Note after the visit to the toy maker

They want a push-along racing car, sold as a plastic construction kit for children from four. The child builds it, plays with it, takes it apart and rebuilds it in another shape, all without tools. They expect 10,000 sets a year at a middle price, so cost counts, but the car mustn't feel flimsy.

What they ask for:
- Built, it fits in 420 × 220 × 140 mm (length, width, height) and weighs under 500 g. It has four wheels and a raised wing.
- No piece is longer than 200 mm, because of their carton. None may fit in the 31.7 mm small-parts cylinder, because younger brothers and sisters play too.
- Joints close and open with no more than 30 N.
- A child leans on the middle of the car while pushing: 150 N. Someone presses on the middle of the wing: 100 N. Anything that is tightened by hand takes 3 N m.
- It can be picked up by the tip of the wing.
- It stays upright across a 15° slope, and its wheels turn rather than slide on a smooth floor.
- It takes their existing plastic screws, M18 × 2.5 with 15 mm of thread, so that children can add to it.
- It meets EN 71-1 and ISO 8124-1, drop test included, and is used indoors, in the garden and in the bath.

They are a small family firm with moulding presses, a toolroom, a few lathes and mills, tumbling, pad printing, assembly and packing. Their moulds are simple, and they have no unscrewing gear. They buy in steel parts, springs, rubber, card and textiles from regular suppliers.

## Design

**One joint pattern for every piece**

A child can only rebuild freely if everything fits everything, so I start with one "station" that every piece either has or fits. It has a 24 mm bore for a fastener and twelve small holes on a 32 mm circle, some with studs, in a layer 5 mm thick. With an edge round the holes the station is 41 mm wide. That settles the small-parts rule: the smallest piece is a 40 mm ring, which can't enter a 31.7 mm cylinder.

Twelve holes give 30° steps and leave 3.6 mm between holes. Sixteen would leave 1.5 mm.

**Layout at the brief's limits**

| Choice | Option | Result |
|---|---|---|
| Pitch | 50 mm | 420.2 mm long and 228 mm wide over the wing: over on both |
| | **42 mm** | 364 mm; neighbouring 41 mm heads clear by 1 mm |
| Chassis side | One bar of eight stations | 335 mm long: won't pack |
| | **Three lapped strips** | longest piece 167 mm |
| Mast angle to chassis | 60° | about 155 mm high: over |
| | **30°** | 125 mm high |
| Holding angles | Clamp friction | 2 faces × 0.3 × 330 N × 16 mm = 3.2 N m against 7.0 needed: slips |
| | **Studs** | 36 N a stud |

Each chassis side has three stations in front, four in the middle and three behind, each strip one layer further out. The stepping widens the track from 35 mm in front to 55 mm behind without spacers. Wheels of 55 and 86 mm tilt the chassis by 3°.

**Keeping the shape: studs turn, fasteners hold**

A round pin alone is a hinge, and a lap would fold about it. So studs 4.5 mm across carry the turning loads, and pins and nuts only keep the layers together. The studs are 2.4 mm high, so that two can meet in one 5 mm layer.

- **Lean.** 150 N shared by two rails gives 75 × 126 × 168 / 294 = 5,400 N mm at an inner station. The section modulus through bore and holes is about 514 mm³, so the nominal stress is 10.5 MPa. A lean all on one side doubles that to 21. ABS yields near 40. With the load over a lap, each stud carries 4,500 / (12 × 16) = 23 N.
- **Press on the wing.** 100 N acts 70 mm behind the mast's foot: 7.0 N m. If one face of studs takes it all, that is 36 N each, or 2.3 MPa in shear.

**Snap pins that a four-year-old can close**

Screws at all eleven joints would be slow for small hands. Studs that grip by interference would need very close moulds. I use hollow pins with four fingers, each with a bead 0.3 mm over the bore's edge, in three lengths for two, three and four layers. I estimate 22 N to push in the short and long ones, at up to 2.3 % strain. That suits PP, which bends repeatedly.

Each head has a 23.6 mm recess. Pressed over another pin's tip, it draws the beads in and frees that pin at an estimated 18 to 25 N, so no release tool is needed.

**Wheels on the same pins**

The long pin is also the axle. The 24 mm bore runs dry on a 23.7 mm shank, with 0.8 mm of end play. So large a bearing costs push: at friction 0.3 the front wheel needs 0.3 × 12 / 27.5 = 0.13 of its load at the floor. It turns wherever floor friction is higher. A groove in the hub clears the strip's studs by 0.65 mm.

**Three screw ties across the car**

A hollow rod with two nuts ties both sides at the mast's foot. Two rings fill the 10 mm between the mast's strips, so the nuts squeeze a solid stack. At 3 N m and friction 0.3 a nut pulls about 330 N, which puts 2 MPa of shear on its single turn of thread. The rod's ends take the maker's screws.

The same tie clamps the laps, with two more rings in front and four behind, where the rails are 20 mm apart. Short pins would be 66 g lighter and quicker to close, but there they could let a leaning child fall. Such a pin holds about 44 N. The lean pries it with an estimated 33 N, so a few newtons sideways on a wheel would unsnap it, and a lean wholly on one side pries with 66 N.

A skid under that one-sided lean is the worst case. The wheel carries 75 N and touches the floor 84 mm along from the lap and up to 43 mm below it. About the lap's edge that pries with 75 × 0.3 × (84 + 43) / 20.5 = 139 N more, or 205 N in all. A nut at 3 N m covers it with 330 N. Turned with 30 N a finger it pulls only about 135 N, so the lap can gape, but a slack nut still can't snap off. The price is two more joints to screw up, and 40,000 more rod ends to chase a year.

**Wing and bracket**

The bracket turns the mast's upright joint into a flat one. Under its plate is a window for the medium pin's tip, which leaves two posts of about 6.1 × 5 mm. Lifting by the tip bends them sideways: 10 N × 99 mm / 51 mm³ = 19 MPa. The medium pin's fingers are slim and let go at an estimated 14 N at most, which is 27 MPa, so the wing comes off before the posts yield. The wing tips sweep back one stud step; square across they would also fit.

**Materials and processes**

At 10,000 sets moulding is the only sensible route, and colour goes in the plastic. Most ABS pieces need two plates only.

| Piece | Count | Material | Process and what it asks |
|---|---|---|---|
| Strips: two, three, four stations | 2, 7, 2 | ABS | Moulded; 1° draft from mid-layer |
| Ring (coupling) | 10 | ABS | Moulded; one tool, two colours |
| Bracket | 1 | ABS | Moulded; one slide for the plate's face |
| Pins: short, medium, long | 2, 1, 5 | PP | Moulded; two slides for the bead |
| Wheels: front, rear | 2, 2 | ABS | Moulded; widest at the crown |
| Rod | 3 | ABS | Moulded in two halves round two core pins; inside threads chased, then tumbled |
| Nut | 6 | ABS | Moulded; 340° of thread, so two plates release it |

Solid 5 mm layers cool slowly, which I accept for stiffness; whether the car feels firm is to be judged on a sample. Nothing is bought in, and there are no cables.

**Building and taking apart**

1. Pin the wing's three strips.
2. Stack the mast with its rings and bracket, pin it, and snap on the wing.
3. Put a far nut on each rod. Lap the far side's strips, and push the rods through them.
4. Thread on the rings, the mast and the near side's strips, and tighten the near nuts. Studs hold the middle far nut; the other hand holds the front and rear ones.
5. Push each wheel on with its pin, while the other hand grips the strip beside it.

To take it apart, undo the near nuts and part the sides, which bares the pins' tips. The wing's pin is levered out by the wing, and its head then frees the first wheel's pin.

**Check against the brief**

| Target | Verdict |
|---|---|
| 420 × 220 × 140 mm | Met: 364 × 198 × 125 |
| Under 500 g | Estimated 460 g from the pieces' volumes; to be weighed |
| Pieces under 200 mm | Met: 167 mm |
| Small-parts cylinder | Met: discs of 40 mm or more; the rod is 88 mm long, the cylinder at most 57 deep |
| Joints at 30 N | Estimated 25 N at most for the pins; to be tested. Not met by a nut at 3 N m: 3,000 / 41 = 73 N at each of two fingers; it needs a lever about 100 mm long among the kit's pieces |
| 150 N lean | Met in the rails, at most 21 MPa against 40, and at the laps, at most 205 N against 330 N held by a nut at 3 N m, though only 135 N at 30 N a finger; not shown in a wheel's strip, 36 MPa before twist; not met at the wheels' pins in a skid with the lean on one side, 106 N against 85 N held; a skid on a floor with more grip to be tested |
| 100 N on the wing | Met: 2.3 MPa in the studs, 1.6 in the posts, at most 14 in a mast strip (7,000 / 514) and about 11 in the rails (66 N × 168 mm / 2 / 514) |
| 3 N m tightening | Met in the nuts, 2 MPa in the thread; the rods' thin ends under a kit screw are still to be worked out |
| Lift by wing tip | 4.5 N against an estimated 6 to 14 N; to be tested |
| 15° slope | About 25° by estimate (half-width 23 mm, centre of gravity 50 mm up), less the wheels' play; to be tested |
| Wheels turn | Where floor friction exceeds 0.13; to be tested |
| M18 × 2.5 screws | Met in size at the rods' six ends, threaded to 17.5 mm deep; fit to be tested |
| Tool-free rebuilding | Met in layout; release forces to be tested |
| EN 71-1, ISO 8124-1, drop | To be tested; the 9 mm hole in each pin goes through a 1.7 mm floor, over the 1.6 mm limit for finger-sized holes |
| Garden and bath | Water: met, only ABS and PP, no grease. Sun makes plain ABS and PP brittle: both need UV-stabilised grades, to be tested |
| Middle price | Not costed; twelve moulds and 60,000 rod ends to chase a year must be priced first |

Weak spots:
- A skid with the lean wholly on one side bends a wheel's strip sideways at its middle bore: 75 × 0.3 × 42 / 32 mm³ = 30 MPa, or 36 with the lean's own bending. The wheel's twist comes on top, and on a floor with more grip the strip could yield. It needs more section at that bore, to be worked out and tested before release.
- The same skid pries a rear wheel's pin about the hub's edge with (75 × 0.3 × (43 + 20.5) + 75 × 10) / 20.5 = 106 N, against about 85 N held, and a front wheel's with 89 N against 68 N. A wheel could come off under a leaning child. Steeper backs on the long pins' beads, 55° from the axis instead of 40°, would about double the hold and leave the push-in as it is. The model doesn't have them yet; they must be made and tested before the car is sold.
- The front and middle nuts stand 1 mm apart, so small fingers must turn them from above and below; to be tested.
- The upper mast pin's head clears the near rail by only 0.4 mm.

design.py (build123d, millimetres) builds the pieces and their assembly, and ends with product, the parts list, where each made piece names the folder of its shop programs. Its other words: bodies: what moves as one, the first standing still; joins: how the copies of a body hold; joints: a tree, each at 0 in the pose drawn; stops: copies that meet at the end of a range; rolls: how it runs on the floor; order: each copy with the way it comes from, and how far; show: about six seconds of the product at work; comes_out: pulls right out; along: threaded on before the wire is fixed; carries: the load of its use; yearly: how many are made in a year; spec: the ratings, loads, sizes and flows of such a product.

FILE: design.py
"""Push-along racing car from a plastic construction kit: strips, snap pins, wheels and three screw ties."""

from math import asin, degrees, radians, tan

from build123d import *


# The station, which all pieces of the kit share
PITCH = 42
WIDTH = 41  # strips, pin heads, hubs and nuts
LAYER = 5
BORE = 24
HOLE_CIRCLE = 32
HOLES = 12
STEP = 360 / HOLES
HOLE = 4.7
STUD = 4.5  # the kit's strips and rings lock on studs; in this build they lie inside the joints or face inward or to the far side
STUD_HEIGHT = 2.4  # studs from both sides can meet in one layer
BLIND_DEPTH = 2.8  # hole behind each stud
LEAD_IN = 0.4
EDGE = 0.4
HOLE_EDGE = 0.25  # mouths of the holes in pin heads and nuts
DRAFT = 1
BORE_DRAFT = 0.75
COUPLING = 40

# Short and long snap pins go in with about 22 N, at 2 to 2.3 % strain in their fingers. The short ones hold 55 N; the long ones, which carry the wheels, 85
# (a fifth less behind the wide end of a drafted bore).
# Every head is also a release tool: its round recess, pressed over another pin's tip, draws the beads in and frees that pin with 18 to 25 N.
# The wing's medium pin, whose tip lies in the bracket's window, is levered out by the wing instead; its slim fingers let go before the bracket's posts yield.
SHORT, MEDIUM, LONG = 2, 3, 4  # layers gripped
SHANK = 23.7  # runs in the bore with 0.3 of play
LAND = 23.95  # the fingers fill the last layer's bore, so that an axle stands square and the beads catch evenly
SHANK_BORE = {SHORT: 21.8, MEDIUM: 21.2, LONG: 20}
SHANK_ROOT = 0.3
BEAD = 24.6  # stands 0.3 over the bore; no finger stays bent once its pin is home
BEAD_RAMP = 40  # degrees from the axis
BEAD_CROWN = 7  # radius across a short pin's bead, which fades out toward the gaps and so spares the fingers' edges
CROWN_OVER = 0.03  # leaves a land at the full bead in the middle of that crown
TIP = 4
TIP_EDGE = 1
FINGERS = 4
FINGER_LENGTH = {SHORT: 10.6, MEDIUM: 13.5, LONG: 13.5}
FINGER_GAP = 2.4
GAP_ROOT = 1
RECESS = 23.6  # squeezes a tip 0.2 a side further than the bore does
RECESS_DEPTH = 2.5
SOCKET = 16
SOCKET_CORNER = 1.2
SOCKET_DEPTH = 7.5
SOCKET_WALL = 1
SOCKET_FLOOR = 1.7  # toy rules bar a finger-sized hole in a wall under 1.6
SOCKET_RIM = 0.8  # the floor thins to this at the shank, where a short pin's fingers begin
SLIT_END = 0.4
CENTRE_HOLE = 9
SLIT_CIRCLE = 20.9
RECESS_FLOOR = LAYER - RECESS_DEPTH
SOCKET_BACK = LAYER - SOCKET_DEPTH - SOCKET_FLOOR
SHANK_FLOOR = LAYER - SOCKET_DEPTH - SOCKET_RIM

# Wheels
FRONT_WHEEL = 55
REAR_WHEEL = 86
RIM = 3.5
END_PLAY = 0.8  # lets a loaded axle lean before its head pinches the hub
WHEEL_WIDTH = 3 * LAYER - END_PLAY
WEB = LAYER
FRONT_HALF_TRACK = 3.5 * LAYER
REAR_HALF_TRACK = 5.5 * LAYER
CROWN = 0.6
SHOULDER = 1.2
ROOT = 0.9
STUD_GROOVE = 5.8  # clears a strip's studs by 0.65, of which wheel and pin can use up 0.35
OPENINGS = 9
OPENING = 14
OPENING_CIRCLE = 60
OPENING_EDGE = 0.6

# Bracket
PLATE_HEIGHT = 30  # from the leg's bore to the top of the plate
PLATE = LAYER - LEAD_IN  # a pin's bead catches on the bore's lower edge, which has no lead-in
STUD_CORE = 2.4  # the plate's studs are hollow, which cores out its junction with the leg
WINDOW = 28
WINDOW_CORNER = 0.8
LEG_TOP = 40

# Threaded rod and nuts: M24 x 3 outside, and M18 x 2.5 in each end for the kit's screws
ROD_LENGTH = 88
FLANK = 30
LEAD = 3
ROD_MAJOR = 23.6
ROD_ROOT = 20.6
ROD_CREST = 0.45
ROD_END = 20.4
ROD_END_LENGTH = 3
EDGE_BREAK = 0.25
MOUTH = 18.4
MOUTH_DEPTH = 2.5
INNER_LEAD = 2.5
INNER_MAJOR = 18
INNER_MINOR = 15.6  # at the first turn; the core pin's draft narrows it to 15.2 at the last
INNER_TURNS = 7
GROOVE_TIP = 0.45  # root of the rod's inside threads, which are chased after moulding for want of unscrewing cores
NUT_HEIGHT = 2 * LAYER
NUT_MAJOR = 24  # a plain bore, which guides the nut on the rod's crests
NUT_MINOR = 21
NUT_CREST = 0.76
NUT_THREAD = 340  # degrees: under one turn, it leaves a two-plate mould finished; 3 N m give 2 MPa of shear and 4 on its flank
NUT_HOLE_DEPTH = 4.2
FLUTES = 20
FLUTE_RADIUS = 12
FLUTE_DEPTH = 0.5

# The build: stations count from the front axle
FRONT_AXLE, FRONT_LAP, MAST_FOOT, REAR_LAP, REAR_AXLE = 0, 2, 3, 5, 7
MAST_TOP = 2
NEAR, FAR = -1, 1
SIDES = (NEAR, FAR)  # the far side's pins mirror the near side's
RAKE = degrees(asin((REAR_WHEEL - FRONT_WHEEL) / 2 / (REAR_AXLE * PITCH)))
STUD_PLAY = 0.5  # degrees, taken up by the mast's weight
MAST_ANGLE = STEP - STUD_PLAY
SWEEP = STEP
WING_Y = LAYER / 2  # the bracket lies against the far strip of the mast
NUT_Y = 3 * LAYER + NUT_HEIGHT / 2
NUT_TURNS = 9  # until it comes off
TIES = {"middle": (MAST_FOOT, NUT_Y), "front": (FRONT_LAP, NUT_Y), "rear": (REAR_LAP, NUT_Y + LAYER)}  # each rod's station, and how far out its nuts stand
FLANK_PLAY = 0.13  # each tight nut stands this far off the middle of its thread's play
ROD_TURN = 360 * (NUT_Y + LEAD / 2 - FLANK_PLAY) / LEAD % STEP  # follows from the middle tie's far nut, which sits on the far rail's studs; the other two far nuts have none
TURNS = {"front pin": -8, "rear pin": -30, "upper pin": 40}
REAR_WHEEL_TURN = {NEAR: 37, FAR: 8}
WING_PIN_TURN = {NEAR: 27, 0: 56, FAR: 71}

UP = (Align.CENTER, Align.CENTER, Align.MIN)


def lean(height, angle=DRAFT):
    """How far a drafted wall moves over its height."""
    return height * tan(radians(angle))


def stations(count):
    return [(k * PITCH, 0) for k in range(count)]


def bore_tool():
    """A station's large bore through one layer, with a lead-in at each mouth."""
    top, bottom = BORE / 2, BORE / 2 + lean(LAYER - 2 * LEAD_IN, BORE_DRAFT)
    with BuildPart() as tool:
        with BuildSketch(Plane.XZ):
            Polygon((0, 0), (bottom + LEAD_IN, 0), (bottom, LEAD_IN), (top, LAYER - LEAD_IN), (top + LEAD_IN, LAYER), (0, LAYER), align=None)
        revolve(axis=Axis.Z)
    return tool.part


def hole_ring(depth, start=0, edge=0):
    """A station's twelve small holes, from their mouths at z = 0 upward; edge breaks each mouth."""
    mouth = HOLE / 2 + lean(depth, BORE_DRAFT)
    with BuildPart() as tool:
        with PolarLocations(HOLE_CIRCLE / 2, HOLES, start):
            Cone(mouth, HOLE / 2, depth, align=UP)
            if edge:
                Cone(mouth + edge, mouth - edge, 2 * edge, align=UP)
    return tool.part


def stud_ring():
    """A station's twelve studs, standing on one layer."""
    with BuildPart() as studs:
        with Locations((0, 0, LAYER)), PolarLocations(HOLE_CIRCLE / 2, HOLES):
            Cone(STUD / 2, STUD / 2 - lean(STUD_HEIGHT), STUD_HEIGHT, align=UP)
        chamfer(studs.edges().group_by(Axis.Z)[-1], LEAD_IN)
    return studs.part


def flat_piece(count, width=WIDTH, studded=()):
    """A ring or strip of one layer; the stations in studded have studs above and blind holes below."""
    places = stations(count)
    with BuildPart() as piece:
        with BuildSketch(Plane.XY.offset(LAYER / 2)):
            if count == 1:
                Circle(width / 2)
            else:
                with Locations((places[-1][0] / 2, 0)):
                    SlotCenterToCenter(places[-1][0], width)
        extrude(amount=LAYER / 2, both=True, taper=DRAFT)
        levels = piece.edges().group_by(Axis.Z)
        fillet(levels[0] + levels[-1], EDGE)
        for k, place in enumerate(places):
            with Locations(place):
                add(bore_tool(), mode=Mode.SUBTRACT)
                add(hole_ring(BLIND_DEPTH if k in studded else LAYER), mode=Mode.SUBTRACT)
                if k in studded:
                    add(stud_ring())
    return piece.part


def make_two_hole_strip():
    return flat_piece(2)


def make_three_hole_strip():
    return flat_piece(3, studded=(0, 2))  # studs at both ends


def make_four_hole_strip():
    return flat_piece(4, studded=(MAST_FOOT - FRONT_LAP,))  # studs at the mast's foot key each rail


def make_coupling():
    return flat_piece(1, COUPLING, studded=(0,))


def make_bracket():
    """A leg in the XY plane, and across its top a round, studded plate with a window under it for a pin's tip."""
    under = PLATE_HEIGHT - PLATE
    top = Plane.XZ.offset(-PLATE_HEIGHT)
    with BuildPart() as plate:
        with BuildSketch(top):
            Circle(WIDTH / 2)
        extrude(amount=PLATE)
        with BuildSketch(Plane.YZ):  # draft on the underside, both ways from the leg
            Polygon((under - 1, -WIDTH), (under + lean(WIDTH, BORE_DRAFT), -WIDTH), (under, 0), (under + lean(WIDTH, BORE_DRAFT), WIDTH), (under - 1, WIDTH), align=None)
        extrude(amount=WIDTH, both=True, mode=Mode.SUBTRACT)
        fillet(plate.edges().group_by(Axis.Y)[-1], EDGE)
    with BuildPart() as bracket:
        with BuildSketch():
            with BuildLine():
                Polyline((WIDTH / 2, 0), (LEG_TOP / 2, under + 1), (-LEG_TOP / 2, under + 1), (-WIDTH / 2, 0))
                ThreePointArc((-WIDTH / 2, 0), (0, -WIDTH / 2), (WIDTH / 2, 0))
            make_face()
        extrude(amount=LAYER / 2, both=True, taper=DRAFT)
        levels = bracket.edges().group_by(Axis.Z)
        fillet(levels[0] + levels[-1], EDGE)
        with BuildSketch():
            with Locations((0, WIDTH / 2)):
                RectangleRounded(WINDOW, LAYER, WINDOW_CORNER, align=(Align.CENTER, Align.MIN))
        extrude(amount=LAYER, both=True, mode=Mode.SUBTRACT)
        with Locations((0, 0, -LAYER / 2)):
            add([bore_tool(), hole_ring(LAYER)], mode=Mode.SUBTRACT)
        add(plate.part)
        with Locations(top):
            add(bore_tool(), mode=Mode.SUBTRACT)
            add(stud_ring().mirror(Plane.XY.offset(LAYER / 2)))  # studs that key the wing's coupling
        with BuildSketch(top.offset(-STUD_HEIGHT)):
            with PolarLocations(HOLE_CIRCLE / 2, HOLES):
                Circle(STUD_CORE / 2)
        extrude(amount=STUD_HEIGHT + BLIND_DEPTH, taper=BORE_DRAFT, mode=Mode.SUBTRACT)
    return bracket.part


def wheel_section(diameter):
    """Half a cut through a wheel: sleeve, stud groove, hub ring, web and crowned rim."""
    side, web, r = WHEEL_WIDTH / 2, WEB / 2, diameter / 2
    slope = lean(side - web)
    mouth = BORE / 2 + lean(side - LEAD_IN, BORE_DRAFT)
    sleeve, ring = (HOLE_CIRCLE - STUD_GROOVE) / 2, (HOLE_CIRCLE + STUD_GROOVE) / 2
    half = [(mouth, side - LEAD_IN), (mouth + LEAD_IN, side), (sleeve, side), (sleeve + slope, web), (ring - slope, web), (ring, side),
            (WIDTH / 2, side), (WIDTH / 2 + slope, web), (r - RIM - slope, web), (r - RIM, side), (r - CROWN, side)]
    with BuildSketch() as section:
        with BuildLine():
            Polyline(*half[::-1], (BORE / 2, 0), *[(x, -z) for x, z in half])
            ThreePointArc((r - CROWN, -side), (r, 0), (r - CROWN, side))
        make_face()
        fillet(section.vertices().group_by(Axis.X)[-1], SHOULDER)
        fillet([v for v in section.vertices() if abs(abs(v.Y) - web) < 0.01], ROOT)
        fillet([v for v in section.vertices() if min(abs(v.X - WIDTH / 2), abs(v.X - r + RIM)) < 0.01], EDGE)
    return Plane.XZ * section.sketch


def make_front_wheel():
    with BuildPart() as wheel:
        revolve(wheel_section(FRONT_WHEEL), Axis.Z)
    return wheel.part


def make_rear_wheel():
    with BuildPart() as wheel:
        revolve(wheel_section(REAR_WHEEL), Axis.Z)
        with BuildSketch():
            with PolarLocations(OPENING_CIRCLE / 2, OPENINGS):
                Circle(OPENING / 2)
        extrude(amount=WEB, both=True, taper=-DRAFT, mode=Mode.SUBTRACT)
        mouths = [e for e in wheel.edges().filter_by(GeomType.CIRCLE) if abs(e.radius - OPENING / 2 - lean(WEB / 2)) < 0.01]
        fillet(mouths, OPENING_EDGE)
    return wheel.part


def pin_section(layers):
    """Half a cut through a pin that grips so many layers; z = 0 is the underside of its head."""
    grip = layers * LAYER
    end, last_layer, inside = -grip - TIP, LAYER - grip, SHANK_BORE[layers] / 2
    seat = -grip + LEAD_IN  # where the bead's back is as wide as the bore
    ramp = seat + lean((BORE - LAND) / 2, 90 - BEAD_RAMP)
    crest = seat - lean((BEAD - BORE) / 2, 90 - BEAD_RAMP)
    with BuildSketch() as section:
        Polygon((CENTRE_HOLE / 2, RECESS_FLOOR), (CENTRE_HOLE / 2, SOCKET_BACK), (SOCKET / 2, SOCKET_BACK), (SOCKET / 2 + SOCKET_RIM, SHANK_FLOOR),
                (inside, SHANK_FLOOR), (inside + lean(SHANK_FLOOR - end, BORE_DRAFT), end),
                (BEAD / 2, end), (BEAD / 2, crest), (LAND / 2, ramp), (LAND / 2, last_layer - LEAD_IN), (SHANK / 2, last_layer), (SHANK / 2, 0),
                (WIDTH / 2 - LEAD_IN, 0), (WIDTH / 2, LEAD_IN), (WIDTH / 2 - lean(LAYER - LEAD_IN), LAYER),
                (RECESS / 2 + lean(RECESS_DEPTH), LAYER), (RECESS / 2, RECESS_FLOOR), align=None)
        fillet(section.vertices().group_by(Axis.Y)[-1], EDGE)
        fillet(section.vertices().group_by(Axis.Y)[0].sort_by(Axis.X)[-1], TIP_EDGE)
        fillet(section.vertices().sort_by_distance((SHANK / 2, 0))[0], SHANK_ROOT)
        fillet(section.vertices().sort_by_distance((RECESS / 2, RECESS_FLOOR))[0], SHANK_ROOT)
    return Plane.XZ * section.sketch


def pin_blank(layers):
    """A pin's head, shank and bead, before socket, gaps and holes."""
    with BuildPart() as blank:
        revolve(pin_section(layers), Axis.Z)
        if layers == SHORT:
            with BuildSketch(Plane.XY.offset(-layers * LAYER - TIP)):
                Circle(WIDTH / 2)
                Circle(LAND / 2, mode=Mode.SUBTRACT)
                with PolarLocations(BEAD / 2 + CROWN_OVER - BEAD_CROWN, FINGERS):
                    Circle(BEAD_CROWN, mode=Mode.SUBTRACT)
            extrude(amount=LAYER, dir=(0, 0, 1), mode=Mode.SUBTRACT)
    return blank.part


def snap_pin(layers):
    with BuildPart() as pin:
        add(pin_blank(layers))
        with BuildSketch(Plane.XY.offset(RECESS_FLOOR)):  # square socket
            RectangleRounded(SOCKET, SOCKET, SOCKET_CORNER)
        extrude(amount=RECESS_DEPTH - SOCKET_DEPTH, taper=DRAFT, mode=Mode.SUBTRACT)
        chamfer(pin.edges().filter_by(GeomType.CIRCLE).filter_by(lambda e: abs(e.radius - CENTRE_HOLE / 2) < 0.01).group_by(Axis.Z)[-1], HOLE_EDGE)
        with BuildSketch(Plane.XY.offset(RECESS_FLOOR)) as slits:  # between the socket's walls and the shank
            Circle(SLIT_CIRCLE / 2)
            Rectangle(SOCKET + 2 * SOCKET_WALL, SOCKET + 2 * SOCKET_WALL, mode=Mode.SUBTRACT)
            fillet(slits.vertices(), SLIT_END)
        extrude(amount=RECESS_FLOOR - SHANK_FLOOR, dir=(0, 0, -1), taper=BORE_DRAFT, mode=Mode.SUBTRACT)
        for k in range(FINGERS):  # gaps between the fingers, round at their roots
            with BuildSketch(Plane.XZ.rotated((0, 0, (k + 0.5) * 360 / FINGERS)).offset(SOCKET / 2 + SOCKET_WALL)) as gap:
                with Locations((0, -layers * LAYER - TIP)):
                    Trapezoid(FINGER_GAP, FINGER_LENGTH[layers], 90 - BORE_DRAFT, align=(Align.CENTER, Align.MIN))
                fillet(gap.vertices().group_by(Axis.Y)[-1], GAP_ROOT)
            extrude(amount=LAYER, mode=Mode.SUBTRACT)
        add(hole_ring(LAYER, STEP / 2, HOLE_EDGE).mirror(Plane.XY.offset(LAYER / 2)), mode=Mode.SUBTRACT)
    return pin.part


def make_short_pin():
    return snap_pin(SHORT)


def make_medium_pin():
    return snap_pin(MEDIUM)


def make_long_pin():
    return snap_pin(LONG)


def thread_groove(root, opening, tip, lead):
    """One right-hand turn of a 60 degree groove, from its root diameter to its opening; it starts on +X at z = 0."""
    wide = tip / 2 + lean(abs(opening - root) / 2, FLANK)
    with BuildPart() as groove:
        with BuildLine() as path:
            Helix(lead, lead, root / 2)
        with BuildSketch(Plane.XZ):
            Polygon((root / 2, -tip / 2), (opening / 2, -wide), (opening / 2, wide), (root / 2, tip / 2), align=None)
        sweep(path=path.line, is_frenet=True)
    return groove.part


def rod_blank():
    """The rod as moulded: finished but for the groove of its inside threads."""
    end = ROD_LENGTH / 2
    neck, mouth = end - ROD_END_LENGTH, end - MOUTH_DEPTH
    throat = mouth - lean((MOUTH - INNER_MINOR) / 2, FLANK)
    half = [(INNER_MINOR / 2 - lean(throat, BORE_DRAFT), 0), (INNER_MINOR / 2, throat), (MOUTH / 2, mouth), (MOUTH / 2 + lean(MOUTH_DEPTH), end - EDGE_BREAK), (MOUTH / 2 + EDGE_BREAK, end),
            (ROD_END / 2 - EDGE_BREAK, end), (ROD_END / 2, end - EDGE_BREAK), (ROD_END / 2, neck), (ROD_MAJOR / 2, neck - lean((ROD_MAJOR - ROD_END) / 2, FLANK))]
    with BuildPart() as rod:
        with BuildSketch(Plane.XZ):
            Polygon(*half, *[(r, -z) for r, z in half[::-1] if z], align=None)
        revolve(axis=Axis.Z)
        tip = LEAD - ROD_CREST - 2 * lean((ROD_MAJOR - ROD_ROOT) / 2, FLANK)
        turns = int(end // LEAD)
        with Locations(*[(0, 0, k * LEAD) for k in range(-turns - 1, turns + 1)]):
            add(thread_groove(ROD_ROOT, ROD_MAJOR + 0.2, tip, LEAD), mode=Mode.SUBTRACT)
    return rod.part


def make_rod():
    end = ROD_LENGTH / 2
    groove = thread_groove(INNER_MAJOR, INNER_MINOR - 2 * lean(INNER_TURNS * INNER_LEAD, BORE_DRAFT) - 0.2, GROOVE_TIP, INNER_LEAD)
    with BuildPart() as rod:
        add(rod_blank())
        for flip in (0, 180):
            with Locations(Rotation(flip, 0, 0)), Locations(*[(0, 0, end - k * INNER_LEAD) for k in range(1, INNER_TURNS + 1)]):
                add(groove, mode=Mode.SUBTRACT)
    return rod.part


def nut_helix():
    """The middle line of the nut's thread; it crosses the nut's middle plane on -X."""
    rise = LEAD * NUT_THREAD / 360
    with BuildLine() as path:
        Helix(LEAD, rise, NUT_MINOR / 2, center=(0, 0, -rise / 2))
    return path.line.rotate(Axis.Z, (360 - NUT_THREAD) / 2)


def make_nut():
    face = NUT_HEIGHT / 2
    mouth = NUT_MAJOR / 2 + lean(face - HOLE_EDGE, BORE_DRAFT)
    bore = [(NUT_MAJOR / 2, 0), (mouth, face - HOLE_EDGE), (mouth + HOLE_EDGE, face), (0, face)]
    buried = mouth + HOLE_EDGE  # the thread's flanks run on into the wall
    root = NUT_CREST / 2 + lean(buried - NUT_MINOR / 2, FLANK)
    path = nut_helix()
    with BuildPart() as nut:
        with BuildSketch():
            Circle(WIDTH / 2)
            with PolarLocations(WIDTH / 2 + FLUTE_RADIUS - FLUTE_DEPTH, FLUTES, 180 / FLUTES):
                Circle(FLUTE_RADIUS, mode=Mode.SUBTRACT)
        extrude(amount=face, both=True, taper=DRAFT)
        levels = nut.edges().group_by(Axis.Z)
        chamfer(levels[0] + levels[-1], HOLE_EDGE)
        with BuildSketch(Plane.XZ):
            Polygon(*bore, *[(r, -z) for r, z in bore[::-1] if z], align=None)
        revolve(axis=Axis.Z, mode=Mode.SUBTRACT)
        with BuildSketch(Plane.XZ.rotated((0, 0, (360 - NUT_THREAD) / 2)).shift_origin((0, 0, (path @ 0).Z))):
            Polygon((NUT_MINOR / 2, -NUT_CREST / 2), (buried, -root), (buried, root), (NUT_MINOR / 2, NUT_CREST / 2), align=None)
        sweep(path=path, is_frenet=True)
        with Locations(Rotation(0, 0, 0), Rotation(180, 0, 0)), Locations((0, 0, -face)):
            add(hole_ring(NUT_HOLE_DEPTH, edge=HOLE_EDGE), mode=Mode.SUBTRACT)
    return nut.part


# Three chains of studs lock the build; pins and nuts only keep their layers together
# Mast foot: near rail, near strip, two couplings, far strip, far rail, far nut. Mast top: near strip, coupling, bracket. Wing: bracket, coupling, middle strip.
CHASSIS = Pos(0, 0, FRONT_WHEEL / 2) * Rot(0, -RAKE, 0)
MAST = CHASSIS * Pos(MAST_FOOT * PITCH, 0, 0) * Rot(0, -MAST_ANGLE, 0)
BRACKET = MAST * Pos(MAST_TOP * PITCH, WING_Y, 0) * Rot(0, STEP, 0)
WING = BRACKET * Pos(0, 0, PLATE_HEIGHT)


def lay(frame, station, y, faces, turn=0):
    """A piece on a station of that frame, at y, with its +Z toward the side that it faces; turn as seen from the near side."""
    return frame * Pos(station * PITCH, y, 0) * Rot(0, -turn, 0) * Rot(-90 * faces, 0, 0)


def centre(frame, station, y=0):
    return [round(v, 3) for v in lay(frame, station, y, NEAR).position]


def rod_place(tie):
    return lay(CHASSIS, TIES[tie][0], 0, NEAR, ROD_TURN)


def nut_place(tie, side):
    """A nut on its rod's helix, drawn up tight against the strips."""
    along = -side * TIES[tie][1]
    return rod_place(tie) * Pos(0, 0, along) * Rot(0, 0, 360 * (along - LEAD / 2 + side * FLANK_PLAY) / LEAD)

if __name__ == "__main__":
    two_hole, three_hole, four_hole = make_two_hole_strip(), make_three_hole_strip(), make_four_hole_strip()
    short_pin, medium_pin, long_pin = make_short_pin(), make_medium_pin(), make_long_pin()
    front_wheel, rear_wheel = make_front_wheel(), make_rear_wheel()
    coupling, bracket, rod, nut = make_coupling(), make_bracket(), make_rod(), make_nut()
    assembly = Compound(children=[
        *[lay(CHASSIS, FRONT_LAP, y, FAR) * four_hole for y in (-3 * LAYER, 2 * LAYER)],  # Four-hole strip
        *[lay(CHASSIS, FRONT_AXLE, s * LAYER, s) * three_hole for s in SIDES],  # Three-hole strip
        *[lay(CHASSIS, REAR_LAP, s * 4 * LAYER, -s) * three_hole for s in SIDES],  # Three-hole strip
        *[lay(MAST, 0, y, FAR) * three_hole for y in (-2 * LAYER, LAYER)],  # Three-hole strip
        WING * Pos(0, -PITCH, 2 * LAYER) * Rot(0, 0, 90) * Rot(180, 0, 0) * three_hole,  # Three-hole strip-7
        *[WING * Pos(0, s * PITCH, 0) * Rot(0, 0, s * (90 - SWEEP)) * two_hole for s in SIDES],  # Two-hole strip
        BRACKET * Rot(90, 0, 0) * bracket,  # Bracket-1
        *[lay(MAST, 0, y, FAR) * coupling for y in (-LAYER, 0)],  # Green coupling
        *[lay(CHASSIS, FRONT_LAP, y, FAR) * coupling for y in (-LAYER, 0)],  # Green coupling
        *[lay(CHASSIS, REAR_LAP, y, FAR) * coupling for y in (-2 * LAYER, -LAYER, 0, LAYER)],  # Green coupling
        lay(MAST, MAST_TOP, -LAYER, FAR) * coupling,  # Yellow coupling-1
        WING * coupling,  # Yellow coupling-2
        *[WING * Pos(0, s * PITCH, 2 * LAYER) * Rot(0, 0, WING_PIN_TURN[s]) * short_pin for s in SIDES],  # Short pin
        WING * Pos(0, 0, 2 * LAYER) * Rot(0, 0, WING_PIN_TURN[0]) * medium_pin,  # Medium pin-1
        *[lay(CHASSIS, FRONT_AXLE, s * 5 * LAYER, s, TURNS["front pin"] - RAKE) * long_pin for s in SIDES],  # Long pin
        *[lay(CHASSIS, REAR_AXLE, s * 7 * LAYER, s, TURNS["rear pin"] - RAKE) * long_pin for s in SIDES],  # Long pin
        lay(MAST, MAST_TOP, -2 * LAYER, NEAR, TURNS["upper pin"] - RAKE - MAST_ANGLE) * long_pin,  # Long pin-5
        *[lay(CHASSIS, FRONT_AXLE, s * FRONT_HALF_TRACK, NEAR) * front_wheel for s in SIDES],  # Front wheel
        *[lay(CHASSIS, REAR_AXLE, s * REAR_HALF_TRACK, NEAR, REAR_WHEEL_TURN[s] - RAKE) * rear_wheel for s in SIDES],  # Rear wheel
        *[rod_place(tie) * rod for tie in TIES],  # Rod
        *[nut_place(tie, s) * nut for tie in TIES for s in SIDES],  # Nut
    ])

BLUE, LIGHT_BLUE, YELLOW, GREEN = "#1567ae plastic", "#2fb8e0 plastic", "#fbc50f plastic", "#86c232 plastic"
GREY, BLACK = "#9b9e9f plastic", "#2b2c2e plastic"
ACROSS = [0, 1, 0]
WING_UP = [round(v, 5) for v in WING.z_axis.direction]
NAMES = {NEAR: "near", FAR: "far"}


def wheel_steps(side):
    """Both wheels of a side, each on its own pin."""
    n = 1 if side == NEAR else 2
    out = [0, side, 0]
    return [
        {"put": [f"Front wheel-{n}", f"Rear wheel-{n}"], "from": out, "travel": 25},
        {"put": [f"Long pin-{n}", f"Long pin-{n + 2}"], "from": out, "travel": 35}]


def nut_step(tie, side):
    """A tie's nut, screwed on from its own side."""
    n = 2 * list(TIES).index(tie) + (1 if side == NEAR else 2)
    return {"put": [f"Nut-{n}"], "from": [0, side, 0], "travel": 33, "lead": LEAD, "at": centre(CHASSIS, TIES[tie][0])}


product = {
    "name": "Construction kit mini racing car",
    "yearly": 10000,
    "pieces": {
        "Two-hole strip": {"folder": "two_hole_strip", "material": "ABS", "finish": BLUE},
        "Three-hole strip": {"folder": "three_hole_strip", "material": "ABS", "finish": BLUE},
        "Four-hole strip": {"folder": "four_hole_strip", "material": "ABS", "finish": BLUE},
        "Bracket": {"folder": "bracket", "material": "ABS", "finish": LIGHT_BLUE},
        "Yellow coupling": {"folder": "coupling", "material": "ABS", "finish": YELLOW},
        "Green coupling": {"folder": "coupling", "material": "ABS", "finish": GREEN},
        "Short pin": {"folder": "short_pin", "material": "PP", "finish": GREY},
        "Medium pin": {"folder": "medium_pin", "material": "PP", "finish": GREY},
        "Long pin": {"folder": "long_pin", "material": "PP", "finish": GREY},
        "Front wheel": {"folder": "front_wheel", "material": "ABS", "finish": YELLOW},
        "Rear wheel": {"folder": "rear_wheel", "material": "ABS", "finish": YELLOW},
        "Rod": {"folder": "rod", "material": "ABS", "finish": BLACK},
        "Nut": {"folder": "nut", "material": "ABS", "finish": BLACK},
    },
    # A wheel's pin may turn in its strip; it stands with the chassis
    "bodies": {
        "chassis": ["Four-hole strip-1", "Four-hole strip-2", "Three-hole strip-3", "Nut-2", "Nut-4", "Nut-6"],
        "middle rod": ["Rod-1"], "front rod": ["Rod-2"], "rear rod": ["Rod-3"],
        "middle nut": ["Nut-1"], "front nut": ["Nut-3"], "rear nut": ["Nut-5"],
        "near front wheel": ["Front wheel-1"], "far front wheel": ["Front wheel-2"],
        "near rear wheel": ["Rear wheel-1"], "far rear wheel": ["Rear wheel-2"],
    },
    # Each pin flexes through every layer of its stack and holds them all; only the last, behind which its bead springs out, is listed
    "joins": [
        *[[f"Short pin-{n}", f"Two-hole strip-{n}", "snap"] for n in (1, 2)],
        *[[f"Long pin-{n}", f"Three-hole strip-{n}", "snap"] for n in (1, 2, 3, 4)],
        ["Long pin-5", "Three-hole strip-6", "snap"],
        ["Medium pin-1", "Bracket-1", "snap"],
    ],
    # Mast, bracket, wing and wing tips can be re-set in 30 degree steps once their pin or nut is taken off; as built their studs lock them, and they have no joint
    "joints": [
        *[{"name": f"{NAMES[s]} front wheel", "type": "hinge", "on": "chassis", "moves": f"{NAMES[s]} front wheel", "at": centre(CHASSIS, FRONT_AXLE, s * FRONT_HALF_TRACK), "axis": ACROSS} for s in SIDES],
        *[{"name": f"{NAMES[s]} rear wheel", "type": "hinge", "on": "chassis", "moves": f"{NAMES[s]} rear wheel", "at": centre(CHASSIS, REAR_AXLE, s * REAR_HALF_TRACK), "axis": ACROSS} for s in SIDES],
        *[{"name": f"{tie} rod", "type": "screw", "on": "chassis", "moves": f"{tie} rod", "at": centre(CHASSIS, station, y), "axis": [0, -1, 0], "pitch": LEAD, "range": [0, 360 * NUT_TURNS], "comes_out": True} for tie, (station, y) in TIES.items()],
        *[{"name": f"{tie} nut", "type": "screw", "on": f"{tie} rod", "moves": f"{tie} nut", "at": centre(CHASSIS, station, -y), "axis": [0, -1, 0], "pitch": LEAD, "range": [0, 360 * NUT_TURNS], "comes_out": True} for tie, (station, y) in TIES.items()],
    ],
    "stops": [{"joint": f"{tie} {part}", "at": 0, "between": [nut_name, strip]}
              for tie, nut_name, strip in (("middle", "Nut-1", "Four-hole strip-1"), ("front", "Nut-3", "Four-hole strip-1"), ("rear", "Nut-5", "Three-hole strip-3"))
              for part in ("rod", "nut")],
    "rolls": {"along": [-1, 0, 0], "wheels": [["near front wheel", "Front wheel-1"], ["far front wheel", "Front wheel-2"], ["near rear wheel", "Rear wheel-1"], ["far rear wheel", "Rear wheel-2"]]},
    "order": [
        {"group": "wing", "steps": [
            {"put": ["Two-hole strip-1", "Two-hole strip-2"]},
            {"put": ["Three-hole strip-7"], "from": WING_UP, "travel": 15},
            {"put": ["Short pin-1", "Short pin-2"], "from": WING_UP, "travel": 25}]},
        {"group": "mast", "steps": [
            {"put": ["Three-hole strip-6"]},
            {"put": ["Green coupling-2", "Bracket-1"], "from": [0, -1, 0], "travel": 30},
            {"put": ["Green coupling-1", "Yellow coupling-1"], "from": [0, -1, 0], "travel": 30},
            {"put": ["Three-hole strip-5"], "from": [0, -1, 0], "travel": 30},
            {"put": ["Long pin-5"], "from": [0, -1, 0], "travel": 40},
            {"put": ["Yellow coupling-2"], "from": WING_UP, "travel": 15},
            {"put": ["@wing"], "from": WING_UP, "travel": 25},
            {"put": ["Medium pin-1"], "from": WING_UP, "travel": 30}]},
        *[{"group": f"{tie} bolt", "steps": [{"put": [f"Rod-{n}"]}, nut_step(tie, FAR)]} for n, tie in enumerate(TIES, 1)],
        {"put": ["Four-hole strip-2"]},
        {"put": ["Three-hole strip-2"], "from": [0, -1, 0], "travel": 15},
        {"put": ["Three-hole strip-4"], "from": [0, 1, 0], "travel": 15},
        *[{"put": [f"@{tie} bolt"], "from": [0, 1, 0], "travel": 90} for tie in TIES],
        *[{"put": [f"Green coupling-{n}" for n in rings], "from": [0, -1, 0], "travel": 60} for rings in ((4, 8), (3, 7), (6,), (5,))],  # farthest first
        {"put": ["@mast"], "from": [0, -1, 0], "travel": 90},
        {"put": ["Three-hole strip-1"], "from": [0, -1, 0], "travel": 60},
        {"put": ["Four-hole strip-1"], "from": [0, -1, 0], "travel": 60},
        {"put": ["Three-hole strip-3"], "from": [0, -1, 0], "travel": 60},
        *[nut_step(tie, NEAR) for tie in TIES],
        *[step for s in SIDES for step in wheel_steps(s)],
    ],
    "show": [
        {"move": {"roll": 300}, "seconds": 2},
        {"move": {"middle nut": 720}, "seconds": 1},
        {"move": {"middle nut": 0}, "seconds": 1},
        {"move": {"roll": 0}, "seconds": 2},
    ],
    "carries": [{"on": ["Four-hole strip-1", "Four-hole strip-2"], "newtons": 150}],  # a child leaning on the car while pushing it
    "spec": {"size": [365, None, 125], "grams": 460,
             "loads": [{"on": "Medium pin-1", "newtons": 100, "way": [0, 0, -1]}, *[{"joint": f"{tie} nut", "newton_metres": 3} for tie in TIES]]},
}
